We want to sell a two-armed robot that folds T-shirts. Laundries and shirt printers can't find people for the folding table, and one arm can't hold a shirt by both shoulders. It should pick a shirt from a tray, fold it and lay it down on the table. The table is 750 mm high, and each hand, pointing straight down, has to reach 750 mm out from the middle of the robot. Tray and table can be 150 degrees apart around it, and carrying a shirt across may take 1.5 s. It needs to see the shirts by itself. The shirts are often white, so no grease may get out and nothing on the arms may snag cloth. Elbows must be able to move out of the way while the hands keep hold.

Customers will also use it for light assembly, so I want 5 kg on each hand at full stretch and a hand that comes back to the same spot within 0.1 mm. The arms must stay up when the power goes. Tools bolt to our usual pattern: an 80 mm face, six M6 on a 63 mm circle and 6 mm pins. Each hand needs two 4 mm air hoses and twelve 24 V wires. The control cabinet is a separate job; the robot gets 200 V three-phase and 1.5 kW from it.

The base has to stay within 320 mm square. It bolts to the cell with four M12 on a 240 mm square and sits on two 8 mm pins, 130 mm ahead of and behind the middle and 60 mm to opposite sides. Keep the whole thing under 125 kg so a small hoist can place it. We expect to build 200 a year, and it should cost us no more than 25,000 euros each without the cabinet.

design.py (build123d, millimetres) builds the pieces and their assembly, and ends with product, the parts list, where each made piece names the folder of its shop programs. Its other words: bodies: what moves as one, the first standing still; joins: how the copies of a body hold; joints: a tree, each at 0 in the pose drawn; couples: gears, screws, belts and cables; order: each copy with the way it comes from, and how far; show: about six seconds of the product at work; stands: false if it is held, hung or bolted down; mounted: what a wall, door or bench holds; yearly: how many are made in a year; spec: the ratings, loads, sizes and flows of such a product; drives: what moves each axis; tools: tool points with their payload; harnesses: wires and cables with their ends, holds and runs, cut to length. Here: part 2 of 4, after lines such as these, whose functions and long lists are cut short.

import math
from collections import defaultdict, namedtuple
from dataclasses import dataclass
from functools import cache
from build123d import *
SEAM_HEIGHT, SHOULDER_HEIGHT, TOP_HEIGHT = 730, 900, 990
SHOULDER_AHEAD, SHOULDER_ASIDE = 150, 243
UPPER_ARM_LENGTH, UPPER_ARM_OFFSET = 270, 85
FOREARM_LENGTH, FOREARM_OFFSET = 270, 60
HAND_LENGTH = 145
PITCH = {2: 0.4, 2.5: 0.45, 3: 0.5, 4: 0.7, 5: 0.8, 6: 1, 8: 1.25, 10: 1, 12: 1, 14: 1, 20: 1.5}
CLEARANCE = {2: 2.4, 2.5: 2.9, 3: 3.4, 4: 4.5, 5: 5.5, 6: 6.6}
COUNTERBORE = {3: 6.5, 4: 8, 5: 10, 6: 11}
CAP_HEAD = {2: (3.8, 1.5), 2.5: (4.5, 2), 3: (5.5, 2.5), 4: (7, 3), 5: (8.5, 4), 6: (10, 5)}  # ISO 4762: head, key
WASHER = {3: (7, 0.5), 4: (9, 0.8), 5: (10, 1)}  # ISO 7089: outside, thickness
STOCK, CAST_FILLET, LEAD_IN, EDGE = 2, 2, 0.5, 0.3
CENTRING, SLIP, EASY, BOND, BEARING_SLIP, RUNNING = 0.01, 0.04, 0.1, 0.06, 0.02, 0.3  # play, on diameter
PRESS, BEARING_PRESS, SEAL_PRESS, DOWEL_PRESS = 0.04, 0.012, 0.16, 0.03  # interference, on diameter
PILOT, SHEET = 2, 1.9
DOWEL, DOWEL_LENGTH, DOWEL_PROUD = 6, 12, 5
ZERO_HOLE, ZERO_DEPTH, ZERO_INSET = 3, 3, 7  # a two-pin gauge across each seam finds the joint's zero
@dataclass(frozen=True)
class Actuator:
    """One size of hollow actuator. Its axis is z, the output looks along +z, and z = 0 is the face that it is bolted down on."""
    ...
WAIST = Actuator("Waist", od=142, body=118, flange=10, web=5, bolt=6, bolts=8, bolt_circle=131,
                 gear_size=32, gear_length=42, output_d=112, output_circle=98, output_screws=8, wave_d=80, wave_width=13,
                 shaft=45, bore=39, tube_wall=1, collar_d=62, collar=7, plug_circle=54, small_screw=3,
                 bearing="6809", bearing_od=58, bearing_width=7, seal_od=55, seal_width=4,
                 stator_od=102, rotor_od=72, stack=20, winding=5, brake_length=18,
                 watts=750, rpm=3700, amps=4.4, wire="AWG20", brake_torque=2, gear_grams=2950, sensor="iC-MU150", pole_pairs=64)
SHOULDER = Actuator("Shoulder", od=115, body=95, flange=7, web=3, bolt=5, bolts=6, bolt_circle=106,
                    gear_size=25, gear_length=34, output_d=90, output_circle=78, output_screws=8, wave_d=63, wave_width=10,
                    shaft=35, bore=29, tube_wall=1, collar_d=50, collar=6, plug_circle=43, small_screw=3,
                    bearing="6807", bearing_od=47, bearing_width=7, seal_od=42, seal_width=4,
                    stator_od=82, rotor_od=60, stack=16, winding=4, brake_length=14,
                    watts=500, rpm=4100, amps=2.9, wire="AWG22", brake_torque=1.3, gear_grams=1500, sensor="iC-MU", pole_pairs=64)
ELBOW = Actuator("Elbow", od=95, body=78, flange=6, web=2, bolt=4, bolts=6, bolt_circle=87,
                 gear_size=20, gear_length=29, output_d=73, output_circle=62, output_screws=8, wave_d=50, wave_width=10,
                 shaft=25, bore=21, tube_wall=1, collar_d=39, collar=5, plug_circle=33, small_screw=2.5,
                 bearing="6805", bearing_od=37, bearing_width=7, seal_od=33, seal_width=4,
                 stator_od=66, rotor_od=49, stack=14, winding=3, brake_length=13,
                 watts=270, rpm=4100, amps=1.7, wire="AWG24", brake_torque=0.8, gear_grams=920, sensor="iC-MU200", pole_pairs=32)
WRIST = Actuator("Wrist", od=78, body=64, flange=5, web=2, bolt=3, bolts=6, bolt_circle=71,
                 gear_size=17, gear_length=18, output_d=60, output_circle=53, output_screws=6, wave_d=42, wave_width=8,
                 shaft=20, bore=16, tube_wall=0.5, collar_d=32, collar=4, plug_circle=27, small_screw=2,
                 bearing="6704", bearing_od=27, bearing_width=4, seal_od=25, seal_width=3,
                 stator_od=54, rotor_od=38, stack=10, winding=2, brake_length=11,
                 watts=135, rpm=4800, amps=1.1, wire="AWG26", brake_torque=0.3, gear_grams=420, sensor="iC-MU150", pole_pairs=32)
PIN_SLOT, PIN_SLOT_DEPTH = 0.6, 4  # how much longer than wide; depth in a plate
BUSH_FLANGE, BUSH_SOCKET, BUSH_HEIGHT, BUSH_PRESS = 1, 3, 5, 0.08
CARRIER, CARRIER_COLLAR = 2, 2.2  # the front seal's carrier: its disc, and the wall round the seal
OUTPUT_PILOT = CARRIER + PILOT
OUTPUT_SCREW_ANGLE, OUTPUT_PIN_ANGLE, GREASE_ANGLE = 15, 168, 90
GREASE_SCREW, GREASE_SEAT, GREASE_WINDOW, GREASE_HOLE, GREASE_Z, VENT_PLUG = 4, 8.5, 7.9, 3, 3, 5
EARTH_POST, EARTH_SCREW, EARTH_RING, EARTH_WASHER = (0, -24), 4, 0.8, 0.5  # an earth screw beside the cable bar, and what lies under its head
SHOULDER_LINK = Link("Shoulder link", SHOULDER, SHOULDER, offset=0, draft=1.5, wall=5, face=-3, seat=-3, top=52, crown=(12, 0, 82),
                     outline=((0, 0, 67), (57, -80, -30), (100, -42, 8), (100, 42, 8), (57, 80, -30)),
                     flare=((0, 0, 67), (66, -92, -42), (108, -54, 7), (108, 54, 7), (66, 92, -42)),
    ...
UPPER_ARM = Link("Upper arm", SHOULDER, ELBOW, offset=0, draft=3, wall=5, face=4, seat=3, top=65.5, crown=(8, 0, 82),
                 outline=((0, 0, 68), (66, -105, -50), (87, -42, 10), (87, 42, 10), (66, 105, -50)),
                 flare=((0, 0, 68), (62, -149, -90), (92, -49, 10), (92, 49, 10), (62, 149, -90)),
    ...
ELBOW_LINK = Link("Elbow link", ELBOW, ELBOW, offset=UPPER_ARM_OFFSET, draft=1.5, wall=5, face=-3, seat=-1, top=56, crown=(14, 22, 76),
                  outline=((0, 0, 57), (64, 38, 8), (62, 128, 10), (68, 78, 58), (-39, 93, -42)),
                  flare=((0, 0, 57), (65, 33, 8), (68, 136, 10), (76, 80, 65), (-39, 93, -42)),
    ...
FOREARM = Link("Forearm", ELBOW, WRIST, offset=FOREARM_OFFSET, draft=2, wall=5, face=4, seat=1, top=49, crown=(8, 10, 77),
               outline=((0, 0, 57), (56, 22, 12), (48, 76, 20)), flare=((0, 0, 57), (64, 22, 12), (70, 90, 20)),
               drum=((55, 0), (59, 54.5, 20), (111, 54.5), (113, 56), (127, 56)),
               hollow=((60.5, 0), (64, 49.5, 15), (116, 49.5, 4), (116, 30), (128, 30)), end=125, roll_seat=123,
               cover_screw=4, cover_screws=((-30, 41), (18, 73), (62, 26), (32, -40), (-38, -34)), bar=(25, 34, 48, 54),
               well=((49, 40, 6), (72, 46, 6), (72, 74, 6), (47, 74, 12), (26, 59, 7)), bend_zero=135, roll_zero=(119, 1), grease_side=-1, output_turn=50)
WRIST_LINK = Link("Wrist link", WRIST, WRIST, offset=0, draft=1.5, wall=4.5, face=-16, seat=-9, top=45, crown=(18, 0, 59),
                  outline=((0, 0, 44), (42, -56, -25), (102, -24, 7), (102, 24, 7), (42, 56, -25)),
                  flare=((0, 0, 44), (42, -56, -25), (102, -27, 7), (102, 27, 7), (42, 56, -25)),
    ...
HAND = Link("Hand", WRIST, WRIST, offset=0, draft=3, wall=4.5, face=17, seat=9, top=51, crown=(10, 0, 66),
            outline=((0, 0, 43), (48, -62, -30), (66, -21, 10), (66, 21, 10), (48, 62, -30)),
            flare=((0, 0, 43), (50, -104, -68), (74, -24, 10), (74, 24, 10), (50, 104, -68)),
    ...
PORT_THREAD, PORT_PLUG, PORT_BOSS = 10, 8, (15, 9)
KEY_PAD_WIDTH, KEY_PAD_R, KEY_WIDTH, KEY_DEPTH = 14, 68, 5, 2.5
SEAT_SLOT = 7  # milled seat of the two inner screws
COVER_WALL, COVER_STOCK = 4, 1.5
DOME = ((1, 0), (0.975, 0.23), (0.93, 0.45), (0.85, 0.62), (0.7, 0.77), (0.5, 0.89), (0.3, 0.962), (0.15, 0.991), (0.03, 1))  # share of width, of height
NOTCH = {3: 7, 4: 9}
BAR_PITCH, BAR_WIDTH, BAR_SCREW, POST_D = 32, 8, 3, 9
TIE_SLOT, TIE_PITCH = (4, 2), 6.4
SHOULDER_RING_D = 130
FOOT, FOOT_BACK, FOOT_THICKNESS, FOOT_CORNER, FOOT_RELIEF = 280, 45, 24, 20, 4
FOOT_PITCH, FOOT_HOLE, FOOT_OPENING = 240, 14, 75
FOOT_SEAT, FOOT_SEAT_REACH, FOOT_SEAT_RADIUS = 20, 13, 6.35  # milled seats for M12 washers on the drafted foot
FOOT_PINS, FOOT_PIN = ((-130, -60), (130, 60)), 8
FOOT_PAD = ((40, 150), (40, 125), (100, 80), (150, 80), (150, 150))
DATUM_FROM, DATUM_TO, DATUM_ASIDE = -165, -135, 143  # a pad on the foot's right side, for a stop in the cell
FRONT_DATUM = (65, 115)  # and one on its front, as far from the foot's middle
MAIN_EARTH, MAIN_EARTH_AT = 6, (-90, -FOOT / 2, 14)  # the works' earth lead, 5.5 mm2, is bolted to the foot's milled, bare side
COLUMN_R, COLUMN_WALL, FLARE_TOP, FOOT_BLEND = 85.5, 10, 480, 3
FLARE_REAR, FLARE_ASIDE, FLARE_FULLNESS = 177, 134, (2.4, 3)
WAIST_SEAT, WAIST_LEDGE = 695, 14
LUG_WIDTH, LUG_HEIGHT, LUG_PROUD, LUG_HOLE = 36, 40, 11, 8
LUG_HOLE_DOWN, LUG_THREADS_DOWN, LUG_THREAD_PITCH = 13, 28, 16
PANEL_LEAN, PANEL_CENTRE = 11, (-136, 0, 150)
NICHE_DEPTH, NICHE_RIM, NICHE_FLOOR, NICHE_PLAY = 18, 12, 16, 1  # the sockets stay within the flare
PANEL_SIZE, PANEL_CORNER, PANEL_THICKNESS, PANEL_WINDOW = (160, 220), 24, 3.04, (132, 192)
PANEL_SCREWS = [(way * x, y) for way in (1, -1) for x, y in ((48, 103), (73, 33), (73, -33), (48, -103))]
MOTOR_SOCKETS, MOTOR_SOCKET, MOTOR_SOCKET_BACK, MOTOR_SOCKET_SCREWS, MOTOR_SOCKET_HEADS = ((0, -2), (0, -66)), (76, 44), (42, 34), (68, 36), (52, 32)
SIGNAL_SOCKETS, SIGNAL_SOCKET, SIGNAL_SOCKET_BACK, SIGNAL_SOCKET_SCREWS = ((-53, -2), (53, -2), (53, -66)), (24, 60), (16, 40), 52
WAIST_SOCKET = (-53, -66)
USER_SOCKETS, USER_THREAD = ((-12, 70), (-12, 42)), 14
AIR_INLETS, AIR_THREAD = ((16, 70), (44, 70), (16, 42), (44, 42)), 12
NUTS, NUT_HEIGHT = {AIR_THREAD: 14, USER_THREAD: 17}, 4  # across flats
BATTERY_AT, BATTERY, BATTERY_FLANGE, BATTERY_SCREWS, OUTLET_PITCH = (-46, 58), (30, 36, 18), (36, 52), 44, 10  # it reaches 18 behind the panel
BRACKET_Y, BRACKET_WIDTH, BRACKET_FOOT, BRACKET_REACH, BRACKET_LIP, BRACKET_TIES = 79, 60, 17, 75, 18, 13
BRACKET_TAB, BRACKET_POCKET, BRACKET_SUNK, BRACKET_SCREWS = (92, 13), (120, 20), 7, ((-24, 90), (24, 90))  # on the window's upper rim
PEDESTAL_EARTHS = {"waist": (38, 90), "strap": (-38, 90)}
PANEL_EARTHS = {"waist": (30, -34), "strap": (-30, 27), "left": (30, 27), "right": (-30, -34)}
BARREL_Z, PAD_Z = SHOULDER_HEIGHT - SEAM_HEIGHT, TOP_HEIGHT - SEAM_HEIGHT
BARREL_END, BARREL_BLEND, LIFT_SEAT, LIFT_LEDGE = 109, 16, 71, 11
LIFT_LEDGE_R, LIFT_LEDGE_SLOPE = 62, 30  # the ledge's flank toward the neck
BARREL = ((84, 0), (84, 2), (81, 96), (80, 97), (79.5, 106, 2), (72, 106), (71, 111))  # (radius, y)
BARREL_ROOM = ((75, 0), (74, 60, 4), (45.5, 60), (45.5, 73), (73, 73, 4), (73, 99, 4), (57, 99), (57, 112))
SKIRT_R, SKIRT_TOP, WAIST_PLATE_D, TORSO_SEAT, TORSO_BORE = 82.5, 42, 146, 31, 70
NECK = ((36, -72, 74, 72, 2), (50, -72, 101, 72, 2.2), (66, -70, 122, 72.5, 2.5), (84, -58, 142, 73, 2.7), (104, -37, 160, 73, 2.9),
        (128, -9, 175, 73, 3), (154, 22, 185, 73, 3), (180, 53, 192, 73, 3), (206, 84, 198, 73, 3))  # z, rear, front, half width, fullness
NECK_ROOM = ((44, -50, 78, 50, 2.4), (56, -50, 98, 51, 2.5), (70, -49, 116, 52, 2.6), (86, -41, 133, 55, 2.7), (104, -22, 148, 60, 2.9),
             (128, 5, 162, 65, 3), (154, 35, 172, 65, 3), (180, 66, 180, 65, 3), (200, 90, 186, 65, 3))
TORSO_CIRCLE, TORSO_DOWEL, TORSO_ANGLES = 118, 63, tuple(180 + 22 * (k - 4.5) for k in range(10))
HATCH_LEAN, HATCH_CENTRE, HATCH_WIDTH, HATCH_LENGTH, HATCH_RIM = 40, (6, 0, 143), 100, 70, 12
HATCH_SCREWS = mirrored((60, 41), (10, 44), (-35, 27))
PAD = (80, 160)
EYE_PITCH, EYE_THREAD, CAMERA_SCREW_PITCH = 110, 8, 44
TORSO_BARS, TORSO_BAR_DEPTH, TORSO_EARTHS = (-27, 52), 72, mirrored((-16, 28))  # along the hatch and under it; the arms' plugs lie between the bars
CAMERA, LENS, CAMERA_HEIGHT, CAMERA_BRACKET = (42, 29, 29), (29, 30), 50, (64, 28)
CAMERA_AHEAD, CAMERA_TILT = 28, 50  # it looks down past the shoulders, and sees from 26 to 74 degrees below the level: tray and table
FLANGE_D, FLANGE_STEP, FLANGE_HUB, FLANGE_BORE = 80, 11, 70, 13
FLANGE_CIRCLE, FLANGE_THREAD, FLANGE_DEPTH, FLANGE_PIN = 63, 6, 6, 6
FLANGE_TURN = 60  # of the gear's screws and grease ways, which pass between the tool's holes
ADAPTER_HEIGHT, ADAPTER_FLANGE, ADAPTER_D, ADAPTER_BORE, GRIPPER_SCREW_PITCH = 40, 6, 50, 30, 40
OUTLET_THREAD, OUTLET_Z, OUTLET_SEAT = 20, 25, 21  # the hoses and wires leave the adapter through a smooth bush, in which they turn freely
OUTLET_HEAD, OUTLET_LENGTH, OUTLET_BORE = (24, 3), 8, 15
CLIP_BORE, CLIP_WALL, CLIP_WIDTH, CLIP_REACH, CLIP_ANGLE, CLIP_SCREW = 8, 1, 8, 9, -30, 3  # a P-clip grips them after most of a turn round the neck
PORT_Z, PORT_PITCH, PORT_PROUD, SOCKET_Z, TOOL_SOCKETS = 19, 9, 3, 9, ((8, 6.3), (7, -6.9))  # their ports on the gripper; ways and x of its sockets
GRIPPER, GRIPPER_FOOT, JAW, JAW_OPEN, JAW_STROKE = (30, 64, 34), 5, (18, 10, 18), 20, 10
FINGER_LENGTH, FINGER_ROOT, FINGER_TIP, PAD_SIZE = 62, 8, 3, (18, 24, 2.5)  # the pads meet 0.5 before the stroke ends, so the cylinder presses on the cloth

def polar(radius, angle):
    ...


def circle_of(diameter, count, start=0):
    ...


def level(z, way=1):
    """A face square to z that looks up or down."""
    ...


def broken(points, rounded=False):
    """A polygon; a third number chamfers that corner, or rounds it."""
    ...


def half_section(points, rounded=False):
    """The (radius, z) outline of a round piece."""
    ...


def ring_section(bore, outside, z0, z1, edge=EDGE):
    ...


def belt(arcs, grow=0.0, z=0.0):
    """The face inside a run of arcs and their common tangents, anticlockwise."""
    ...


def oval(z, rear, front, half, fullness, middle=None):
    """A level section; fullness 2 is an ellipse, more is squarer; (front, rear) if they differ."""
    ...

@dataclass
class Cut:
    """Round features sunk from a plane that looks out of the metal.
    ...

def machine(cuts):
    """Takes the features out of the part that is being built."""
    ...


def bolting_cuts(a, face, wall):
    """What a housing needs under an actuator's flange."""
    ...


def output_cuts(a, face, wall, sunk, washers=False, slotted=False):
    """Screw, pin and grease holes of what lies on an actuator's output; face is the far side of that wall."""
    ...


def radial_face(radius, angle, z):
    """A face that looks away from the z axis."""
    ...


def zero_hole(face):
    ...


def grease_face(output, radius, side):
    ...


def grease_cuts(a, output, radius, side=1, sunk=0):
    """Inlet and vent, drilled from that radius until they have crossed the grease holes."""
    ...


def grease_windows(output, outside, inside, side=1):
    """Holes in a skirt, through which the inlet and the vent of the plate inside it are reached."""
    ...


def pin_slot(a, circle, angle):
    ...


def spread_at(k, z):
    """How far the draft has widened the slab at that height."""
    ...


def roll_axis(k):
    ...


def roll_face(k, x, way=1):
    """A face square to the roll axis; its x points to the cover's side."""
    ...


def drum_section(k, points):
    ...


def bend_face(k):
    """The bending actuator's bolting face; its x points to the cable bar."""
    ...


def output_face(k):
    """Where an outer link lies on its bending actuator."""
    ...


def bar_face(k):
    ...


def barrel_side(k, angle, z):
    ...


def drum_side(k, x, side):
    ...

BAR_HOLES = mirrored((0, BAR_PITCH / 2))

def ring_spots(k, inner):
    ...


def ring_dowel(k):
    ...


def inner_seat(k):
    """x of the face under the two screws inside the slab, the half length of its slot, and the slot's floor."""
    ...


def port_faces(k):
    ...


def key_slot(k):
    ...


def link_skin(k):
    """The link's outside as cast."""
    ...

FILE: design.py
@cache
def link_room(k):
    """The cored hollow: cover pocket, bending bore, cable well and drum."""
    a = k.bend
    with BuildPart() as room:
        extrude(belt(k.outline, -k.wall, k.floor), amount=k.top + STOCK + 1 - k.floor, dir=(0, 0, 1))
        fillet(room.edges().group_by(Axis.Z)[0], CAST_FILLET)
        with BuildSketch(level(k.floor)):  # bosses for the cover's screws
            with Locations(*k.cover_screws):
                Circle(k.cover_screw + 1.2)
        extrude(amount=k.top + STOCK - k.floor, mode=Mode.SUBTRACT)
        if k.houses_bend:
            steps = [(a.od / 2 - STOCK + 0.5, k.face - STOCK - 1), (a.od / 2 - STOCK + 0.5, k.seat - STOCK), (a.body / 2 - STOCK, k.seat - STOCK)]
            steps = [*(steps if k.seat > k.face else [(a.body / 2 - STOCK, k.face - STOCK - 1)]), (a.body / 2 - STOCK, k.floor + 1)]
        else:
            steps = [(a.od / 2 - 1, k.underside - 1), (a.od / 2 - 1, k.web - OUTPUT_PILOT - STOCK), (a.bore / 2 + 7, k.web - OUTPUT_PILOT - STOCK), (a.bore / 2 + 7, k.floor + 1)]
            extrude(belt(k.well, 0, k.underside + k.wall), amount=k.top - k.underside - 2 * k.wall, dir=(0, 0, 1))
            if k.floor >= k.top - k.wall:
                extrude(Pos(0, 0, k.web) * (belt(k.well) & belt(k.outline, -k.wall - 0.5)), amount=k.top - k.web, dir=(0, 0, 1))
        revolve(half_section([(0, steps[0][1]), *steps, (0, steps[-1][1])]), Axis.Z)
        revolve(drum_section(k, k.hollow), roll_axis(k))
        with BuildSketch(bar_face(k).offset(1)):  # posts for the cable bar and the earth screw
            with Locations(*BAR_HOLES, k.earth):
                Circle(POST_D / 2)
        extrude(amount=k.floor - k.bar[2] - 1, mode=Mode.SUBTRACT)
        for face in port_faces(k):
            with BuildSketch(face):
                Circle(PORT_BOSS[0] / 2)
            extrude(amount=-PORT_BOSS[1], mode=Mode.SUBTRACT)
    return room.part


def link_cuts(k):
    a, b, seam, end = k.bend, k.roll, level(k.face, -1), roll_face(k, k.end)
    cuts = {"seam face": Cut("bore", seam.offset(STOCK + 1), 2 * math.ceil(k.barrel + spread_at(k, k.underside)) + 3, STOCK + 1, core=a.body - 2 * STOCK),
            "end face": Cut("bore", end.offset(STOCK), 2 * k.drum[-1][1] + 4, STOCK, core=2 * k.hollow[-1][1]),
            "post faces": Cut("spot", bar_face(k).offset(1), POST_D + 1, 1, (*BAR_HOLES, k.earth)),
            "post threads": Cut("tap", bar_face(k), BAR_SCREW, 5, BAR_HOLES),
            "earth thread": Cut("tap", bar_face(k), EARTH_SCREW, 8, (k.earth,)),
            "bend zero hole": zero_hole(barrel_side(k, k.bend_zero, k.face + ZERO_INSET)),
            "cover threads": Cut("tap", level(k.top), k.cover_screw, 2 * k.cover_screw + 1, k.cover_screws)}
    if k.roll_zero:
        cuts["roll zero hole"] = zero_hole(drum_side(k, *k.roll_zero))
    if k.houses_bend:
        if k.seat > k.face:
            cuts["flange recess"] = Cut("bore", seam, a.od + 1, k.seat - k.face, core=a.body - 2 * STOCK)
        cuts |= bolting_cuts(a, bend_face(k), k.floor - k.seat)
        cuts["plate seat"] = Cut("seat", end, k.plate_d, k.end - k.roll_seat, core=2 * k.hollow[2][1])
        cuts["outer ring holes"] = Cut("drill", roll_face(k, k.roll_seat), CLEARANCE[k.ring_screw], k.roll_seat - k.ring_seat, ring_spots(k, inner=False))
        cuts["inner ring holes"] = Cut("drill", roll_face(k, k.roll_seat), CLEARANCE[k.ring_screw], k.roll_seat - inner_seat(k)[0], ring_spots(k, inner=True))
        cuts["ring screw seats"] = Cut("spot", roll_face(k, k.ring_seat - 7, -1), COUNTERBORE[k.ring_screw], 7, ring_spots(k, inner=False))
        cuts["dowel hole"] = Cut("ream", roll_face(k, k.roll_seat), DOWEL, DOWEL_PROUD + 0.5, (ring_dowel(k),))
        for n, face in enumerate(port_faces(k), 1):
            cuts[f"port {n} seat"] = Cut("spot", face.offset(8), PORT_THREAD + 0.5, 8)
            cuts[f"port {n} thread"] = Cut("tap through", face, PORT_THREAD, PORT_BOSS[1])
        if not (plate := PLATES[b]).ring_d:
            cuts |= grease_windows(roll_face(k, k.roll_seat + plate.thickness, -1), k.drum[-1][1], k.plate_d / 2, k.grease_side)
    else:
        output, outside = output_face(k), k.barrel + spread_at(k, k.web)
        cuts["gear room"] = Cut("bore", seam, a.od + 2, k.web - OUTPUT_PILOT - k.face, core=a.bore + 14)
        cuts["output seat"] = Cut("seat", level(k.web - OUTPUT_PILOT, -1), a.output_d, OUTPUT_PILOT, core=a.bore + 14)
        cuts |= output_cuts(a, output.offset(k.floor - k.web), k.floor - k.web, 1.5, washers=True)
        cuts["grease port seat"] = Cut("spot", grease_face(output, outside + 6, k.grease_side), GREASE_SEAT, 7)
        cuts |= grease_cuts(a, output, outside, k.grease_side, sunk=1)
        if k.end > k.roll_seat:
            cuts["flange recess"] = Cut("bore", end, b.od + 0.6, k.end - k.roll_seat, core=b.body - 2 * STOCK)
        cuts |= bolting_cuts(b, roll_face(k, k.roll_seat), k.roll_seat - k.hollow[2][0])
    return cuts


def make_link(k):
    with BuildPart() as link:
        add(link_skin(k))
        add(link_room(k), mode=Mode.SUBTRACT)
        with Locations((k.tail + 1, k.offset / 2, k.top)):  # the cover's face
            Box(300, 300, 30, align=(Align.MAX, Align.CENTER, Align.MIN), mode=Mode.SUBTRACT)
        if k.houses_bend:
            x, half, floor = inner_seat(k)
            with BuildSketch(level(floor)):
                with Locations((x - SEAT_SLOT / 2, k.offset)):
                    SlotCenterToCenter(2 * half, SEAT_SLOT, rotation=90)
            extrude(amount=k.top - floor, mode=Mode.SUBTRACT)
        if k.key_pad:
            extrude(level(-KEY_PAD_R) * key_slot(k), amount=KEY_DEPTH, mode=Mode.SUBTRACT)

        machine(link_cuts(k))
    return link.part


def dome(k, inset, foot):
    """Sections of a cover from its rim to its crown; they lose the outline's corners as they rise."""
    rim = belt(k.outline, -inset).outer_wire()
    points = [complex(p.X, p.Y) for p in rim.positions([n / 64 for n in range(64)])]
    crown, height = complex(*k.crown[:2]), k.crown[2] - k.top - inset
    sections = []
    for width, rise in DOME:
        soft = points
        for _ in range(round(100 * (1 - width) ** 1.5)):
            soft = [(soft[n - 1] + p * 2 + soft[(n + 1) % 64]) / 4 for n, p in enumerate(soft)]
        spots = [Vector(p.real, p.imag, height * rise if rise else foot) for p in (crown + (q - crown) * width for q in soft)]
        sections.append(Face(Wire([Edge.make_spline(spots, periodic=True, parameters=list(range(65)))])))
    return sections


def cover_skin(k):
    with BuildPart() as skin:
        loft(dome(k, 0, -COVER_STOCK))
    return skin.part


def cover_room(k):
    with BuildPart() as room:
        loft(dome(k, COVER_WALL, -COVER_STOCK - 0.5))
        with BuildSketch(level(-COVER_STOCK - 1)):  # bosses under the screws
            with Locations(*k.cover_screws):
                Circle(NOTCH[k.cover_screw] / 2 + 3)
        extrude(amount=30, taper=-2, mode=Mode.SUBTRACT)
    return room.part


def cover_notches(k):
    """Each screw with the heading of its notch, square to the rim."""
    rim = belt(k.outline).outer_wire()
    ways = [rim.closest_points(Vector(spot))[0] - spot for spot in k.cover_screws]
    return [(spot, math.degrees(math.atan2(way.Y, way.X))) for spot, way in zip(k.cover_screws, ways)]


def cover_cuts(k):
    return {"screw holes": Cut("drill", level(k.cover_flange), CLEARANCE[k.cover_screw], k.cover_flange, k.cover_screws)}


def make_cover(k):
    with BuildPart() as cover:
        add(cover_skin(k))
        add(cover_room(k), mode=Mode.SUBTRACT)
        split(bisect_by=Plane.XY)
        with BuildSketch(level(k.cover_flange)):
            for spot, heading in cover_notches(k):
                with Locations(Vector(spot) + polar(5, heading)):
                    SlotCenterToCenter(10, NOTCH[k.cover_screw], rotation=heading)
        extrude(amount=30, mode=Mode.SUBTRACT)
        machine(cover_cuts(k))
    return cover.part


# ================================================================ output plates and tool flange; z = 0 on the actuator's output
@dataclass(frozen=True)
class Plate:
    actuator: Actuator
    d: float
    thickness: float
    screw: float
    spots: tuple
    dowel: tuple
    ring_d: float = 0  # a rim that shows between the two links
    grease_side: int = 1
    blind: float = 0  # depth of ring threads that must stop short of the pilot


def plate_for(k, output_x, ring_d=0):
    return Plate(k.roll, k.plate_d, output_x - k.roll_seat, k.ring_screw, (*ring_spots(k, False), *ring_spots(k, True)), ring_dowel(k), ring_d, k.grease_side)


WAIST_PLATE = Plate(WAIST, WAIST_PLATE_D, SEAM_HEIGHT + TORSO_SEAT - WAIST_SEAT - WAIST.output, 6, tuple(polar(TORSO_CIRCLE / 2, angle) for angle in TORSO_ANGLES), (TORSO_DOWEL, 0), blind=9.5)
SHOULDER_PLATE = plate_for(SHOULDER_LINK, SHOULDER_ASIDE - LIFT_SEAT - SHOULDER.output, SHOULDER_RING_D)
ELBOW_PLATE = plate_for(ELBOW_LINK, UPPER_ARM_LENGTH - UPPER_ARM.roll_seat - ELBOW.output)
WRIST_PLATE = plate_for(WRIST_LINK, FOREARM_LENGTH - FOREARM.roll_seat - WRIST.output)
PLATES = {p.actuator: p for p in (WAIST_PLATE, SHOULDER_PLATE, ELBOW_PLATE, WRIST_PLATE)}
FLANGE_THICKNESS = HAND_LENGTH - HAND.roll_seat - WRIST.output
FLANGE_OUTPUT = Plane(Rot(0, 0, FLANGE_TURN))


def plate_section(p):
    a, r = p.actuator, (p.d - EASY) / 2
    rim = [(r, p.thickness - 3.5), (p.ring_d / 2, p.thickness - 3.5, LEAD_IN), (p.ring_d / 2, -OUTPUT_PILOT, LEAD_IN)] if p.ring_d else [(r, -OUTPUT_PILOT, LEAD_IN)]
    return half_section([(a.bore / 2 + 3, p.thickness, 4), (r, p.thickness, LEAD_IN), *rim, (a.output_d / 2, -OUTPUT_PILOT, LEAD_IN), (a.output_d / 2, 0),
                         (a.bore / 2 + 3, 0, LEAD_IN)])


def plate_cuts(p):
    return output_cuts(p.actuator, level(p.thickness), p.thickness, p.actuator.bolt + 0.5, slotted=True) | {
        "ring threads": Cut("tap" if p.blind else "tap through", level(p.thickness), p.screw, p.blind or p.thickness + OUTPUT_PILOT, p.spots),
        "dowel hole": Cut("ream through", level(p.thickness), DOWEL - DOWEL_PRESS, p.thickness + OUTPUT_PILOT, (p.dowel,)),
        **grease_cuts(p.actuator, Plane.XY, (p.ring_d or p.d - EASY) / 2, p.grease_side)}


def make_output_plate(p):
    with BuildPart() as plate:
        revolve(plate_section(p), Axis.Z)
        extrude(pin_slot(p.actuator, p.actuator.output_circle, OUTPUT_PIN_ANGLE), amount=PIN_SLOT_DEPTH, dir=(0, 0, 1), mode=Mode.SUBTRACT)
        machine(plate_cuts(p))
    return plate.part


def flange_section():
    top, step, over_bush = FLANGE_THICKNESS, FLANGE_THICKNESS - FLANGE_STEP, BUSH_HEIGHT - CARRIER + 0.5
    return half_section([(FLANGE_BORE / 2, top, 1), (FLANGE_D / 2, top, 1), (FLANGE_D / 2, step, LEAD_IN), (FLANGE_HUB / 2, step), (FLANGE_HUB / 2, -OUTPUT_PILOT, LEAD_IN),
                         (WRIST.output_d / 2, -OUTPUT_PILOT, LEAD_IN), (WRIST.output_d / 2, 0), (WRIST.bore / 2 + 3, 0, LEAD_IN),
                         (WRIST.bore / 2 + 3, over_bush), (FLANGE_BORE / 2, over_bush, LEAD_IN)])


def flange_cuts():
    face = level(FLANGE_THICKNESS)
    return output_cuts(WRIST, FLANGE_OUTPUT.offset(FLANGE_THICKNESS), FLANGE_THICKNESS, 4) | grease_cuts(WRIST, FLANGE_OUTPUT, FLANGE_D / 2) | {
        "tool threads": Cut("tap", face, FLANGE_THREAD, FLANGE_DEPTH + 1, circle_of(FLANGE_CIRCLE, 6), way=FLANGE_DEPTH + 2.7),
        "tool pin holes": Cut("ream", face, FLANGE_PIN, FLANGE_DEPTH, circle_of(FLANGE_CIRCLE, 2, 90)),
        "zero hole": zero_hole(radial_face(FLANGE_D / 2, 180, FLANGE_THICKNESS - FLANGE_STEP / 2))}


def make_tool_flange():
    with BuildPart() as flange:
        revolve(flange_section(), Axis.Z)
        machine(flange_cuts())
    return flange.part


# ================================================================ pedestal and connector panel
PANEL = Plane(PANEL_CENTRE, x_dir=(0, -1, 0), z_dir=Vector(-1, 0, 0).rotate(Axis.Y, PANEL_LEAN))
BRACKET_SEAT = PANEL.offset(-BRACKET_SUNK)


def column(inset, bottom, top):
    """Sections of the column: round above, flared to the sides and the rear below."""
    sections = []
    for z in (bottom + (top - bottom) * n / 14 for n in range(15)):
        flare = max(FLARE_TOP - z, 0) / (FLARE_TOP - FOOT_THICKNESS)
        rear, half = (COLUMN_R + (size - COLUMN_R) * flare - inset for size in (FLARE_REAR, FLARE_ASIDE))
        sections.append(oval(z, -rear, COLUMN_R - inset, half, tuple(2 + (n - 2) * flare for n in FLARE_FULLNESS), middle=0))
    return sections


def panel_outline(grow):
    with BuildSketch(mode=Mode.PRIVATE) as outline:
        RectangleRounded(PANEL_SIZE[0] + 2 * grow, PANEL_SIZE[1] + 2 * grow, PANEL_CORNER + grow)
    return outline.face()


def niche_sections(*rows):
    """Each row: how much wider than the panel, and how far to the rear of its seat."""
    return [Pos(-out, 0, 0) * PANEL.location * panel_outline(grow) for grow, out in rows]


@cache
def pedestal_skin():
    """As cast; it parts at x = 0."""
    front, rear, side, lean = FOOT / 2 - FOOT_BACK, -FOOT / 2 - FOOT_BACK, FOOT / 2 + 1, math.tan(math.radians(1.1))
    with BuildPart() as skin:
        corners = [(rear, side + rear * lean, FOOT_CORNER), (0, side), (front, side - front * lean, FOOT_CORNER)]
        extrude(level(-10) * broken([*corners, *[(x, -y, *r) for x, y, *r in corners[::-1]]], rounded=True), amount=FOOT_THICKNESS + 20, dir=(0, 0, 1))
        rib = [(DATUM_FROM - 4, 6 - side), (DATUM_FROM, -DATUM_ASIDE - STOCK), (0, DATUM_FROM * lean - DATUM_ASIDE - STOCK), (FOOT_BACK, 6 - side)]  # milled down to the datum pad
        extrude(level(-10) * broken(rib), amount=FOOT_THICKNESS + 20, dir=(0, 0, 1))
        near, far, pad = *FRONT_DATUM, DATUM_ASIDE - FOOT_BACK + STOCK
        extrude(level(-10) * broken([(front - 1, near - 4), (pad, near + STOCK), (pad, far - STOCK), (front - 1, far + 4)]), amount=FOOT_THICKNESS + 20, dir=(0, 0, 1))
        extrude(half_section([(rear - 1, FOOT_THICKNESS + rear * lean + 1), (0, FOOT_THICKNESS + 1), (pad + 1, FOOT_THICKNESS - pad * lean + 1),
                              (pad + 1, -STOCK - 1), (0, -STOCK + rear * lean), (rear - 1, -STOCK)]), amount=FOOT, both=True, mode=Mode.INTERSECT)
        loft(column(0, FOOT_THICKNESS - 8, SEAM_HEIGHT + STOCK))
        fillet(skin.edges(Select.NEW), FOOT_BLEND)
        loft(niche_sections((NICHE_RIM, NICHE_DEPTH), (NICHE_RIM + 3, -55)))
        loft(niche_sections((NICHE_PLAY + 1.5, STOCK), (NICHE_PLAY + 5, NICHE_DEPTH + 1)), mode=Mode.SUBTRACT)
        lug = broken([(-LUG_WIDTH / 2, -2), (LUG_WIDTH / 2, -2), (LUG_WIDTH / 2, -LUG_HEIGHT, 16), (-LUG_WIDTH / 2, -LUG_HEIGHT, 16)], rounded=True)
        extrude(Plane.YZ.offset(COLUMN_R - 6) * (Pos(0, SEAM_HEIGHT) * lug), amount=LUG_PROUD + 6, dir=(1, 0, 0), taper=3)
    return skin.part


@cache
def pedestal_room():
    with BuildPart() as room:
        loft(column(COLUMN_WALL, FOOT_THICKNESS - 6, WAIST_SEAT - WAIST_LEDGE))
        loft(niche_sections((NICHE_RIM + 2, NICHE_DEPTH), (NICHE_RIM - 7, -NICHE_FLOOR)), mode=Mode.SUBTRACT)
        bore, mouth = WAIST.body / 2 - STOCK, WAIST.od / 2 - 0.5
        revolve(half_section([(0, WAIST_SEAT - 20), (bore, WAIST_SEAT - 20), (bore, WAIST_SEAT + STOCK), (mouth, WAIST_SEAT + STOCK), (mouth, SEAM_HEIGHT + 3), (0, SEAM_HEIGHT + 3)]), Axis.Z)
        with Locations((-FOOT_BACK, 0)):
            Cylinder(FOOT_OPENING / 2, 2 * FOOT_THICKNESS)
        with BuildSketch(PANEL.offset(STOCK + 1)):
            RectangleRounded(*PANEL_WINDOW, 10)
            with Locations((0, PANEL_WINDOW[1] / 2)):
                RectangleRounded(BRACKET_TAB[0], 2 * BRACKET_TAB[1], 4, mode=Mode.SUBTRACT)
        extrude(amount=-60)
    return room.part


def pedestal_cuts():
    bolts = [(x * FOOT_PITCH / 2 - FOOT_BACK, y * FOOT_PITCH / 2) for x in (1, -1) for y in (1, -1)]
    lug = Plane.YZ.offset(COLUMN_R + LUG_PROUD)
    return {"top face": Cut("bore", level(SEAM_HEIGHT + STOCK + 1), 2 * COLUMN_R + 6, STOCK + 1, core=WAIST.od - 1),
            "flange recess": Cut("bore", level(SEAM_HEIGHT), WAIST.od + 3, SEAM_HEIGHT - WAIST_SEAT, core=WAIST.body - 2 * STOCK),
            **bolting_cuts(WAIST, level(WAIST_SEAT), WAIST_LEDGE),
            "bolt holes": Cut("drill", level(0, -1), FOOT_HOLE, FOOT_THICKNESS, bolts),
            "locating holes": Cut("ream to depth", level(0, -1), FOOT_PIN, 10, [(x - FOOT_BACK, y) for x, y in FOOT_PINS]),
            "panel threads": Cut("tap", PANEL, 5, 10.5, PANEL_SCREWS),
            "bracket threads": Cut("tap through", BRACKET_SEAT, 4, NICHE_FLOOR - BRACKET_SUNK, (*BRACKET_SCREWS, *PEDESTAL_EARTHS.values())),
            "main earth thread": Cut("tap", Plane(MAIN_EARTH_AT, x_dir=(-1, 0, 0), z_dir=(0, -1, 0)), MAIN_EARTH, 2 * MAIN_EARTH + 1),
            "gauge threads": Cut("tap", lug, 4, 8, [(way * LUG_THREAD_PITCH / 2, SEAM_HEIGHT - LUG_THREADS_DOWN) for way in (1, -1)]),
            "zero hole": Cut("ream to depth", lug, LUG_HOLE, 10, [(0, SEAM_HEIGHT - LUG_HOLE_DOWN)])}


def foot_pads():
    return [[(sx * x - FOOT_BACK, sy * y) for x, y in FOOT_PAD] for sx in (1, -1) for sy in (1, -1)]


def datum_relief():
    outside = -DATUM_ASIDE - 22
    return broken([(DATUM_FROM - 12, outside, 8), (FOOT_BACK, outside, 8), (FOOT_BACK, -FOOT / 2, 8), (DATUM_TO + 5, -FOOT / 2, 8), (DATUM_TO, -DATUM_ASIDE), (DATUM_FROM - 12, -DATUM_ASIDE, 8)], rounded=True)


def bracket_pocket():
    with BuildSketch(mode=Mode.PRIVATE) as pocket:
        with Locations((0, BRACKET_Y + BRACKET_POCKET[1] / 2)):
            RectangleRounded(*BRACKET_POCKET, 7)
    return pocket.face()


def make_pedestal():
    with BuildPart() as relief:
        with Locations((-FOOT_BACK, 0, FOOT_RELIEF)):
            Box(FOOT + 10, FOOT + 10, 20, align=(Align.CENTER, Align.CENTER, Align.MAX))
        for pad in foot_pads():
            extrude(broken(pad), amount=FOOT_RELIEF, dir=(0, 0, 1), mode=Mode.SUBTRACT)
    with BuildPart() as pedestal:
        add(pedestal_skin())
        add(pedestal_room(), mode=Mode.SUBTRACT)
        add(relief.part, mode=Mode.SUBTRACT)
        extrude(datum_relief(), amount=FOOT_THICKNESS + STOCK, both=True, mode=Mode.SUBTRACT)
        with Locations((DATUM_ASIDE - FOOT_BACK, 0)):
            Box(2 * STOCK, FOOT, 2 * (FOOT_THICKNESS + STOCK), align=(Align.MIN, Align.CENTER, Align.CENTER), mode=Mode.SUBTRACT)
        extrude(PANEL.location * panel_outline(NICHE_PLAY), amount=STOCK + 0.5, dir=PANEL.z_dir, mode=Mode.SUBTRACT)
        extrude(BRACKET_SEAT.location * bracket_pocket(), amount=BRACKET_SUNK, dir=PANEL.z_dir, mode=Mode.SUBTRACT)
        for side in (1, -1):
            with BuildSketch(Plane.XZ.offset(side * (FOOT_PITCH / 2 - FOOT_SEAT_REACH))):
                with Locations((-FOOT_BACK, FOOT_SEAT + FOOT_SEAT_RADIUS)):
                    with GridLocations(FOOT_PITCH + 2 * FOOT_SEAT_REACH, 0, 2, 1):
                        SlotCenterToCenter(4 * FOOT_SEAT_REACH, 2 * FOOT_SEAT_RADIUS)
            extrude(amount=side * 40, mode=Mode.SUBTRACT)
        machine(pedestal_cuts())
    return pedestal.part


def socket_screws():
    across, up = MOTOR_SOCKET_SCREWS
    return [*[(x + i * across / 2, y + j * up / 2) for x, y in MOTOR_SOCKETS for i in (1, -1) for j in (1, -1)],
            *[(x, y + j * SIGNAL_SOCKET_SCREWS / 2) for x, y in (*SIGNAL_SOCKETS, WAIST_SOCKET) for j in (1, -1)]]


def battery_screws():
    return [(BATTERY_AT[0], BATTERY_AT[1] + j * BATTERY_SCREWS / 2) for j in (1, -1)]


def panel_cuts():
    return {"screw threads": Cut("tap through", level(PANEL_THICKNESS), 3, PANEL_THICKNESS, [*socket_screws(), *battery_screws()]),
            "earth threads": Cut("tap through", level(PANEL_THICKNESS), EARTH_SCREW, PANEL_THICKNESS, [*PANEL_EARTHS.values()])}


def panel_blank():
    with BuildSketch() as blank:
        RectangleRounded(*PANEL_SIZE, PANEL_CORNER)
        for spots, (w, h) in ((MOTOR_SOCKETS, MOTOR_SOCKET_BACK), ((*SIGNAL_SOCKETS, WAIST_SOCKET), SIGNAL_SOCKET_BACK), ((BATTERY_AT,), BATTERY[:2])):
            with Locations(*spots):
                RectangleRounded(w + 1, h + 1, 2, mode=Mode.SUBTRACT)
        for spots, d in ((PANEL_SCREWS, CLEARANCE[5]), (USER_SOCKETS, USER_THREAD + 0.5), (AIR_INLETS, AIR_THREAD + 1)):
            with Locations(*spots):
                Circle(d / 2, mode=Mode.SUBTRACT)
    return blank.face()


def make_connector_panel():
    with BuildPart() as panel:
        extrude(panel_blank(), amount=PANEL_THICKNESS)
        machine(panel_cuts())
    return panel.part


def make_panel_socket(size, back, screws, keys=(), heads=()):
    with BuildPart() as socket:
        with BuildSketch():
            RectangleRounded(*size, 4)
            with GridLocations(*screws, 2 if screws[0] else 1, 2):
                Circle(CLEARANCE[3] / 2, mode=Mode.SUBTRACT)
        extrude(amount=3)
        with BuildSketch():
            RectangleRounded(*back, 3)
        extrude(amount=14, both=True)
        with BuildSketch(level(14)):
            RectangleRounded(back[0] - 4, back[1] - 4, 1.5)
            for spot in keys:
                with Locations(spot):
                    Rectangle(2, 2, mode=Mode.SUBTRACT)
        extrude(amount=-9, mode=Mode.SUBTRACT)
        if heads:  # of the screws that hold the shell on its flange
            with BuildSketch(level(3)):
                with GridLocations(*heads, 2, 2):
                    Circle(2.75)
                    RegularPolygon(1.25, 6, major_radius=False, mode=Mode.SUBTRACT)
            extrude(amount=3)
    return socket.part


def make_user_socket():
    with BuildPart() as socket:
        revolve(half_section([(0, -10), (USER_THREAD / 2, -10), (USER_THREAD / 2, 0), (9, 0), (9, 2.5), (6.5, 2.5), (6.5, 11), (5, 11), (5, 4), (0, 4)]), Axis.Z)
    return socket.part


def make_air_inlet():
    with BuildPart() as inlet:
        with BuildSketch():
            RegularPolygon(9.5, 6, major_radius=False)
        extrude(amount=15)
        revolve(ring_section(0, AIR_THREAD, -10, 0, 0), Axis.Z)
        machine({"PT3/8 port": Cut("spot", level(15), 15, 11), "passage": Cut("drill", level(4), 2.5, 14)})
    return inlet.part


def make_panel_nut(thread):
    with BuildPart() as nut:
        with BuildSketch():
            RegularPolygon(NUTS[thread] / 2, 6, major_radius=False)
            Circle(thread / 2, mode=Mode.SUBTRACT)
        extrude(amount=NUT_HEIGHT)
    return nut.part


def make_encoder_battery():
    """Its flange lies on the panel's face, so that it is changed from outside, away from the 200 V."""
    back = PANEL_THICKNESS + BATTERY[2]
    with BuildPart() as battery:
        with BuildSketch():
            RectangleRounded(*BATTERY_FLANGE, 4)
            with GridLocations(0, BATTERY_SCREWS, 1, 2):
                Circle(CLEARANCE[3] / 2, mode=Mode.SUBTRACT)
        extrude(amount=3)
        with BuildSketch():
            RectangleRounded(*BATTERY[:2], 3)
        extrude(amount=-back)
        with BuildSketch(level(3)):  # lid, with a notch for a fingertip
            RectangleRounded(BATTERY[0] - 2, BATTERY[1] - 2, 3)
            with Locations((0, 1 - BATTERY[1] / 2)):
                Circle(5, mode=Mode.SUBTRACT)
        extrude(amount=2)
        with BuildSketch(level(-back)):  # JST PH sockets
            with GridLocations(0, OUTLET_PITCH, 1, 3):
                Rectangle(6, 4.7)
        extrude(amount=4.7, mode=Mode.SUBTRACT)
    return battery.part


def angle_section(foot, reach, lip=0):
    """A sheet angle with its outer corner at the origin: the foot along -x, the leg along +y, and a lip that turns back over the foot."""
    end = [(0, reach, 2 * SHEET), (-lip, reach), (-lip, reach - SHEET), (-SHEET, reach - SHEET, SHEET)] if lip else [(0, reach), (-SHEET, reach)]
    return broken([(0, 0, 2 * SHEET), *end, (-SHEET, SHEET, SHEET), (-foot, SHEET), (-foot, 0)], rounded=True)

def make_harness_bracket():
    with BuildPart() as bracket:
        extrude(Plane.XZ * angle_section(BRACKET_FOOT, BRACKET_REACH, BRACKET_LIP), amount=BRACKET_WIDTH / 2, both=True)
        with BuildSketch(level(BRACKET_REACH)):
            with Locations((-BRACKET_TIES, 0)):
                with GridLocations(0, TIE_PITCH, 1, 6):
                    Rectangle(*TIE_SLOT)
        extrude(amount=-SHEET, mode=Mode.SUBTRACT)
        machine({"screws": Cut("drill", level(SHEET), CLEARANCE[4], SHEET, [(BRACKET_Y - y, x) for x, y in BRACKET_SCREWS])})
    return bracket.part


def make_cable_bar():
    with BuildPart() as bar:
        with BuildSketch():
            SlotCenterToCenter(BAR_PITCH, BAR_WIDTH, rotation=90)
            with GridLocations(0, TIE_PITCH, 1, 4):
                Rectangle(*TIE_SLOT, mode=Mode.SUBTRACT)
            with Locations(*BAR_HOLES):
                Circle(CLEARANCE[BAR_SCREW] / 2, mode=Mode.SUBTRACT)
        extrude(amount=SHEET)
    return bar.part


# ================================================================ torso
HATCH = Plane(HATCH_CENTRE, x_dir=Vector(1, 0, 0).rotate(Axis.Y, -HATCH_LEAN), z_dir=Vector(0, 0, 1).rotate(Axis.Y, -HATCH_LEAN))
TORSO_BAR_FACE = HATCH.offset(-TORSO_BAR_DEPTH)
TORSO_POSTS = tuple((x, y) for x in TORSO_BARS for _, y in BAR_HOLES)
SHOULDER_LINE = Axis((SHOULDER_AHEAD, 0, BARREL_Z), (0, 1, 0))


def barrel_section(points):
    return Plane.XY.offset(BARREL_Z) * (Pos(SHOULDER_AHEAD, 0) * broken([
        (0, -points[-1][1]), *[(-r, -y, *corner) for r, y, *corner in points[:0:-1]], *[(-r, *rest) for r, *rest in points], (0, points[-1][1])], rounded=True))


def barrel_face(y, side):
    """A face square to the shoulder line; its x points down the neck."""
    return Plane((SHOULDER_AHEAD, side * y, BARREL_Z), x_dir=-HATCH.x_dir, z_dir=(0, side, 0))


def hatch_outline(grow=0.0, z=0.0, drafted=False):
    corner = HATCH_RIM + 6
    x, y = HATCH_LENGTH - corner, HATCH_WIDTH / 2 - corner
    return belt([(0, 0, HATCH_WIDTH / 2), (x, -y, corner), *[(x + 1, 0, corner)] * drafted, (x, y, corner)], grow, z)


@cache
def torso_skin():
    """As cast; it parts at y = 0."""
    with BuildPart() as skin:
        loft([oval(*row) for row in NECK])
        revolve(barrel_section(BARREL), SHOULDER_LINE)
        fillet(skin.edges(Select.NEW), BARREL_BLEND)
        revolve(half_section([(0, 1 - STOCK), (SKIRT_R, 1 - STOCK), (SKIRT_R, SKIRT_TOP - 2, 3), (60, SKIRT_TOP + 3), (0, SKIRT_TOP + 3)], rounded=True), Axis.Z)
        loft([HATCH.location * hatch_outline(grow, z, drafted=True) for grow, z in ((0, STOCK), (9, -34))])
        with BuildSketch(level(PAD_Z - 24)):
            with Locations((SHOULDER_AHEAD, 0)):
                Ellipse(PAD[0] / 2, PAD[1] / 2)
        extrude(amount=30)
        ridge = [(0, PAD_Z + STOCK + 1.5), (PAD[1], PAD_Z + STOCK - 2), (PAD[1], PAD_Z + 20), (-PAD[1], PAD_Z + 20), (-PAD[1], PAD_Z + STOCK - 2)]
        extrude(Plane.YZ * broken(ridge), amount=2 * SHOULDER_AHEAD, dir=(1, 0, 0), mode=Mode.SUBTRACT)
    return skin.part


@cache
def torso_room():
    skirt = WAIST_PLATE_D / 2 - STOCK
    with BuildPart() as room:
        loft([oval(*row) for row in NECK_ROOM])
        with BuildSketch(*[barrel_face(LIFT_SEAT - LIFT_LEDGE, side) for side in (1, -1)]):  # the ledges keep their thickness round the lift actuators' threads
            Circle(LIFT_LEDGE_R)
        extrude(amount=LIFT_LEDGE, taper=-LIFT_LEDGE_SLOPE, mode=Mode.SUBTRACT)
        revolve(barrel_section(BARREL_ROOM), SHOULDER_LINE)
        extrude(HATCH.location * hatch_outline(-HATCH_RIM, STOCK + 1), amount=40, dir=-HATCH.z_dir)
        with BuildSketch(TORSO_BAR_FACE.offset(1)):  # posts for the cable bars and the earth screws
            with Locations(*TORSO_POSTS, *TORSO_EARTHS):
                Circle(POST_D / 2)
        extrude(amount=-70, mode=Mode.SUBTRACT)
        revolve(half_section([(0, -2), (skirt, -2), (skirt, TORSO_SEAT - STOCK), (TORSO_BORE / 2, TORSO_SEAT - STOCK), (TORSO_BORE / 2, 50), (0, 50)]), Axis.Z)
        with BuildSketch(level(SKIRT_TOP)):  # bosses round the deep screw seats
            with Locations(*WAIST_PLATE.spots):
                Circle(COUNTERBORE[6] / 2 + 4)
        extrude(amount=100, mode=Mode.SUBTRACT)
    return room.part


def torso_cuts():
    cuts = {"skirt face": Cut("bore", level(-STOCK, -1), 2 * SKIRT_R + 4, STOCK + 1, core=WAIST_PLATE_D - 2 * STOCK),
            "plate seat": Cut("seat", level(1, -1), WAIST_PLATE_D, TORSO_SEAT - 1, core=TORSO_BORE),
            "ring screw seats": Cut("spot", level(SKIRT_TOP + 100), COUNTERBORE[6], 100, WAIST_PLATE.spots),
            "ring holes": Cut("drill", level(TORSO_SEAT, -1), CLEARANCE[6], SKIRT_TOP + 2 - TORSO_SEAT, WAIST_PLATE.spots),
            "eye threads": Cut("tap through", level(PAD_Z), EYE_THREAD, 16.5, [(SHOULDER_AHEAD, way * EYE_PITCH / 2) for way in (1, -1)]),
            "pad threads": Cut("tap", level(PAD_Z), 5, 10, [(SHOULDER_AHEAD, way * CAMERA_SCREW_PITCH / 2) for way in (1, -1)]),
            "hatch threads": Cut("tap", HATCH, 4, 7.5, HATCH_SCREWS),
            "post faces": Cut("spot", TORSO_BAR_FACE.offset(1), POST_D + 1, 1, (*TORSO_POSTS, *TORSO_EARTHS)),
            "post threads": Cut("tap", TORSO_BAR_FACE, BAR_SCREW, 5, TORSO_POSTS),
            "earth threads": Cut("tap", TORSO_BAR_FACE, EARTH_SCREW, 8, TORSO_EARTHS),
            **grease_windows(level(TORSO_SEAT - WAIST_PLATE.thickness), SKIRT_R, WAIST_PLATE_D / 2),
            "dowel hole": Cut("ream to depth", level(TORSO_SEAT, -1), DOWEL, DOWEL_PROUD + 1.5, (WAIST_PLATE.dowel,)),
            "waist zero hole": Cut("ream to depth", radial_face(SKIRT_R, 0, TORSO_SEAT), LUG_HOLE, 5)}
    for name, side in (("left", 1), ("right", -1)):
        cuts[f"{name} end face"] = Cut("bore", barrel_face(BARREL_END + STOCK, side), 150, STOCK, core=SHOULDER.od - 1)
        cuts[f"{name} gear room"] = Cut("bore", barrel_face(BARREL_END, side), SHOULDER.od + 3, BARREL_END - LIFT_SEAT, core=SHOULDER.body - 2 * STOCK)
        cuts[f"{name} zero hole"] = zero_hole(Plane((SHOULDER_AHEAD + BARREL[3][0], side * (BARREL_END - ZERO_INSET), BARREL_Z), z_dir=(1, 0, 0)))
        cuts |= {f"{name} {what}": cut for what, cut in bolting_cuts(SHOULDER, barrel_face(LIFT_SEAT, side), LIFT_LEDGE).items()}
    return cuts


def make_torso():
    with BuildPart() as torso:
        add(torso_skin())
        add(torso_room(), mode=Mode.SUBTRACT)
        split(bisect_by=level(PAD_Z), keep=Keep.BOTTOM)
        extrude(HATCH.location * hatch_outline(2), amount=20, dir=HATCH.z_dir, mode=Mode.SUBTRACT)
        machine(torso_cuts())
    return torso.part


def make_torso_cover():
    with BuildPart() as cover:
        extrude(hatch_outline(), amount=SHEET, dir=(0, 0, 1))
        machine({"screws": Cut("drill", level(SHEET), CLEARANCE[4], SHEET, HATCH_SCREWS)})
    return cover.part


def make_lifting_eye():
    with BuildPart() as eye:  # DIN 580 M8
        revolve(half_section([(0, -13), (EYE_THREAD / 2, -13, 0.7), (EYE_THREAD / 2, 0), (10, 0), (10, 3), (6, 7), (0, 7)]), Axis.Z)
        with Locations((0, 0, 18)):
            Torus(14, 3.8, rotation=(0, 90, 0))
    return eye.part


def make_camera_bracket():
    foot, width = CAMERA_BRACKET
    top, under, tip = CAMERA_HEIGHT + width / 2, CAMERA_HEIGHT - width / 2, -CAMERA_AHEAD - width / 2
    with BuildPart() as bracket:
        extrude(Plane.XZ * angle_section(foot, under / 2), amount=width / 2, both=True)
        arm = broken([(width / 2, under / 2), (width / 2, top, 24), (tip, top, 10), (tip, under, 10), (-width / 2, under, 8), (-width / 2, under / 2)], rounded=True)
        extrude(Plane.YZ * arm, amount=SHEET, dir=(-1, 0, 0))
        machine({"foot": Cut("drill", level(SHEET), CLEARANCE[5], SHEET, [(6 - foot, 0), (6 - foot + CAMERA_SCREW_PITCH, 0)]),
                 "camera": Cut("drill", Plane.YZ, CLEARANCE[3], SHEET, [(y - CAMERA_AHEAD, z + CAMERA_HEIGHT) for y, z in circle_of(18, 2, CAMERA_TILT)])})
    return bracket.part


def make_camera():
    """It looks along x, and is screwed on by its face at z = 0."""
    with BuildPart() as camera:
        Box(*CAMERA, align=(Align.CENTER, Align.CENTER, Align.MIN))
        fillet(camera.edges().filter_by(Axis.X), 2)
        with Locations((CAMERA[0] / 2, 0, CAMERA[2] / 2)):
            Cylinder(LENS[0] / 2 - 0.5, LENS[1], rotation=(0, 90, 0), align=(Align.CENTER, Align.CENTER, Align.MIN))
        machine({"threads": Cut("drill", level(0, -1), 3, 5, circle_of(18, 2)), "hood": Cut("spot", Plane.YZ.offset(CAMERA[0] / 2 + LENS[1]), LENS[0] - 5, 4, [(0, CAMERA[2] / 2)])})
    return camera.part


# ================================================================ gripper
def adapter_section():
    return half_section([(ADAPTER_BORE / 2, ADAPTER_HEIGHT, LEAD_IN), (ADAPTER_D / 2, ADAPTER_HEIGHT, LEAD_IN), (ADAPTER_D / 2, ADAPTER_FLANGE),
                         (FLANGE_D / 2, ADAPTER_FLANGE, LEAD_IN), (FLANGE_D / 2, 0, LEAD_IN), (ADAPTER_BORE / 2, 0, LEAD_IN)])


def adapter_cuts():
    return {"flange screw holes": Cut("drill", level(0, -1), CLEARANCE[FLANGE_THREAD], ADAPTER_FLANGE, circle_of(FLANGE_CIRCLE, 6)),
            "pin hole": Cut("ream through", level(0, -1), FLANGE_PIN - DOWEL_PRESS, ADAPTER_FLANGE, circle_of(FLANGE_CIRCLE, 1, -90)),
            "gripper threads": Cut("tap", level(ADAPTER_HEIGHT), 4, 8, circle_of(GRIPPER_SCREW_PITCH, 2)),
            "outlet seat": Cut("spot", radial_face(ADAPTER_D / 2, -90, OUTLET_Z), OUTLET_HEAD[0] + 1, ADAPTER_D / 2 - OUTLET_SEAT),
            "outlet thread": Cut("tap through", radial_face(OUTLET_SEAT, -90, OUTLET_Z), OUTLET_THREAD, OUTLET_LENGTH + 3),
            "clip thread": Cut("tap through", radial_face(ADAPTER_D / 2, CLIP_ANGLE, OUTLET_Z - CLIP_REACH), CLIP_SCREW, (ADAPTER_D - ADAPTER_BORE) / 2 + 0.5)}


def make_gripper_adapter():
    with BuildPart() as adapter:
        revolve(adapter_section(), Axis.Z)
        machine(adapter_cuts())
    return adapter.part


def make_cable_bush():
    (head, height), bore, thread = OUTLET_HEAD, OUTLET_BORE / 2, OUTLET_THREAD / 2
    with BuildPart() as bush:  # male conduit bush, BS 4607
        revolve(half_section([(bore, -OUTLET_LENGTH, 2), (thread, -OUTLET_LENGTH), (thread, 0), (head / 2, 0), (head / 2, height, 1), (bore, height, 3)], rounded=True), Axis.Z)
    return bush.part


CLIP_EYE = Plane((CLIP_REACH, 0, CLIP_WALL + CLIP_BORE / 2), x_dir=(1, 0, 0), z_dir=(0, 1, 0))


def make_cable_clip():
    """Drawn tight; its origin lies under its screw."""
    with BuildPart() as clip:
        with BuildSketch():
            Circle(CLIP_WIDTH / 2)
            Rectangle(CLIP_REACH, CLIP_WIDTH, align=(Align.MIN, Align.CENTER))
            Circle(CLEARANCE[CLIP_SCREW] / 2, mode=Mode.SUBTRACT)
        extrude(amount=2 * CLIP_WALL)
        for r, mode in ((CLIP_BORE / 2 + CLIP_WALL, Mode.ADD), (CLIP_BORE / 2, Mode.SUBTRACT)):
            with BuildSketch(CLIP_EYE):
                Circle(r)
            extrude(amount=CLIP_WIDTH / 2, both=True, mode=mode)
    return clip.part


def jaw_slide(play):
    """The tee that a jaw runs in."""
    z = GRIPPER[2]
    half = [(5 + play, z + play + 0.5), (5 + play, z - 3 + play), (8 + play, z - 3 + play), (8 + play, z - 7 - play)]
    return half_section([*half, *[(-x, z) for x, z in half[::-1]]])


def make_gripper_body():
    with BuildPart() as body:
        Box(*GRIPPER, align=(Align.CENTER, Align.CENTER, Align.MIN))
        chamfer(body.edges().filter_by(Axis.Z), 2)
        revolve(ring_section(0, ADAPTER_D, 0, GRIPPER_FOOT, 0), Axis.Z)
        revolve(half_section([(0, 0), (0, -PILOT), (ADAPTER_BORE / 2 - SLIP / 2, -PILOT, LEAD_IN), (ADAPTER_BORE / 2 - SLIP / 2, 0)]), Axis.Z)
        extrude(jaw_slide(0.03), amount=JAW_OPEN + JAW[1], both=True, mode=Mode.SUBTRACT)
        with BuildSketch(Plane.XZ):  # grooves for the jaw switches
            with Locations((0, 17)):
                with GridLocations(GRIPPER[0], 7, 2, 2):
                    Rectangle(4, 3)
        extrude(amount=GRIPPER[1], both=True, mode=Mode.SUBTRACT)
        machine({"screws": Cut("drill", level(GRIPPER_FOOT), CLEARANCE[4], GRIPPER_FOOT, circle_of(GRIPPER_SCREW_PITCH, 2))})
        with BuildSketch(Plane.XZ.offset(GRIPPER[1] / 2)):  # push-in ports and JST GH sockets
            with Locations((0, PORT_Z)):
                with GridLocations(PORT_PITCH, 0, 2, 1):
                    Circle(4)
                    Circle(1.25, mode=Mode.SUBTRACT)
            for ways, x in TOOL_SOCKETS:
                with Locations((x, SOCKET_Z)):
                    Rectangle(1.25 * ways + 3, 6)
                    Rectangle(1.25 * ways + 1.5, 4.4, mode=Mode.SUBTRACT)
        extrude(amount=PORT_PROUD)
    return body.part


FINGER_SCREWS = [(way * 4.5, GRIPPER[2] + 10) for way in (1, -1)]


def make_gripper_jaw():
    with BuildPart() as jaw:
        extrude(jaw_slide(0), amount=JAW[1], dir=(0, 1, 0))
        with Locations((0, 0, GRIPPER[2] + 0.5)):
            Box(*JAW, align=(Align.CENTER, Align.MIN, Align.MIN))
        machine({"screws": Cut("drill", Plane.XZ, CLEARANCE[3], JAW[1], FINGER_SCREWS)})
    return jaw.part


def finger_outline():
    """(y, z): the back lies on the jaw, the flat front carries the pad."""
    root = GRIPPER[2] + 2
    return [(0, root), (0, root + 20), (FINGER_TIP - FINGER_ROOT, root + FINGER_LENGTH), (-FINGER_ROOT, root + FINGER_LENGTH), (-FINGER_ROOT, root)]


def finger_cuts():
    return {"threads": Cut("tap through", Plane.XZ.offset(FINGER_ROOT), 3, FINGER_ROOT, FINGER_SCREWS)}


def make_finger():
    with BuildPart() as finger:
        extrude(Plane.YZ * broken(finger_outline()), amount=JAW[0] / 2, both=True)
        machine(finger_cuts())
    return finger.part


def make_finger_pad():
    with BuildPart() as pad:
        with BuildSketch():
            RectangleRounded(*PAD_SIZE[:2], 3)
        extrude(amount=PAD_SIZE[2])
    return pad.part


# ================================================================ fasteners
@cache
def make_screw(d, length):
    head, key = CAP_HEAD[d]
    with BuildPart() as screw:  # ISO 4762
        revolve(half_section([(0, -length), (d / 2, -length, 0.12 * d), (d / 2, 0), (head / 2, 0), (head / 2, d, 0.1 * d), (0, d)]), Axis.Z)
        with BuildSketch(level(d)):
            RegularPolygon(key / 2, 6, major_radius=False)
        extrude(amount=-0.55 * d, mode=Mode.SUBTRACT)
    return screw.part


def make_button_screw():
    with BuildPart() as screw:  # ISO 7380 M4x8
        revolve(half_section([(0, -8), (2, -8), (2, 0), (3.8, 0), (3.8, 2.2, 1.9), (0, 2.2)], rounded=True), Axis.Z)
        with BuildSketch(level(2.2)):
            RegularPolygon(1.25, 6, major_radius=False)
        extrude(amount=-1.3, mode=Mode.SUBTRACT)
    return screw.part


def make_vent_plug():
    with BuildPart() as plug:  # ISO 4026 M4x5
        revolve(half_section([(0, -VENT_PLUG), (GREASE_SCREW / 2, -VENT_PLUG, 0.48), (GREASE_SCREW / 2, 0), (0, 0)]), Axis.Z)
        with BuildSketch():
            RegularPolygon(1, 6, major_radius=False)
        extrude(amount=-2, mode=Mode.SUBTRACT)
    return plug.part


def make_dowel():
    with BuildPart() as dowel:  # ISO 2338 6x12
        revolve(ring_section(0, DOWEL, 0, DOWEL_LENGTH, LEAD_IN), Axis.Z)
    return dowel.part


def make_port_plug():
    with BuildPart() as plug:  # DIN 906 M10x1
        revolve(ring_section(0, PORT_THREAD, -PORT_PLUG, 0, LEAD_IN), Axis.Z)
        with BuildSketch():
            RegularPolygon(2.5, 6, major_radius=False)
        extrude(amount=-4, mode=Mode.SUBTRACT)
    return plug.part


def make_earth_screw(length, d=EARTH_SCREW):
    with BuildPart() as screw:  # with a captive serrated washer, pressed flat
        add(make_screw(d, length))
        revolve(ring_section(0, 2 * d, -EARTH_WASHER, 0, 0), Axis.Z)
    return screw.part


def make_washer_screw(d, length):
    outside, thickness = WASHER[d]
    with BuildPart() as screw:  # with a captive hardened washer
        add(make_screw(d, length))
        revolve(ring_section(0, outside, -thickness, 0, 0), Axis.Z)
    return screw.part


# ================================================================ list of pieces
# Cut edges that a hand meets are broken before painting: by 0.3 on the mill at pedestal and torso, by tumbling at links, covers and sheet pieces
WHITE, BLUE = "#efeee8 paint", "#1f4cc4 paint"


def made(name, material, finish):
    return {name: {"folder": name.lower().replace(" ", "_"), "material": material, "finish": finish}}


def bought(name, what, material, finish, grams, **more):
    return {name: {"bought": what, "material": material, "finish": finish, "grams": round(grams, 0 if grams > 2 else 1), **more}}


def female(cut):
    return [{"male": False, "d": cut.d, "pitch": PITCH[cut.d], "from": point(place), "to": point(place, 0, 0, -cut.depth)} for place in cut.places]


def male(d, length):
    return [{"male": True, "d": d, "pitch": PITCH[d], "from": [0, 0, 0], "to": [0, 0, -length]}]


def point(place, *at):
    return [round(v, 4) for v in (place * Pos(*at)).position]


def heading(place, *way):
    return [round(v, 7) for v in (place * Pos(*way)).position - place.position]


def ring_grams(bore, outside, length, density=7.6):
    return math.pi / 4 * (outside ** 2 - bore ** 2) * length * density / 1000


PIECES = {
    **made("Pedestal", "cast iron", WHITE), **made("Connector panel", "mild steel S235", WHITE), **made("Harness bracket", "steel DC01", "zinc steel"),
    **made("Torso", "aluminium A356", WHITE), **made("Torso cover", "steel DC01", WHITE), **made("Cable bar", "steel DC01", "zinc steel"),
    **made("Camera bracket", "steel DC01", "zinc steel"), **made("Waist plate", "steel C45", "blackened steel"), **made("Shoulder plate", "steel C45", WHITE),
    **made("Elbow plate", "steel C45", "blackened steel"), **made("Wrist plate", "aluminium 7075-T6", "aluminium"), **made("Tool flange", "steel C45", "nickel"),
    **made("Gripper adapter", "aluminium 6061-T6", "black anodised aluminium"), **made("Finger", "aluminium 6061-T6", "black anodised aluminium"),
    **made("Finger pad", "rubber NBR", "black rubber"), **made("Flange encoder board", "FR4", "green plastic"),
    **bought("Motor socket", "rectangular panel connector, 40 pins, 250 V 10 A, with coding pins", "zinc", "grey paint", 120),
    **bought("Waist motor socket", "rectangular panel power connector, 3 pins and 3 leading earth pins, 400 V 16 A, keyed shell", "zinc", "grey paint", 50),
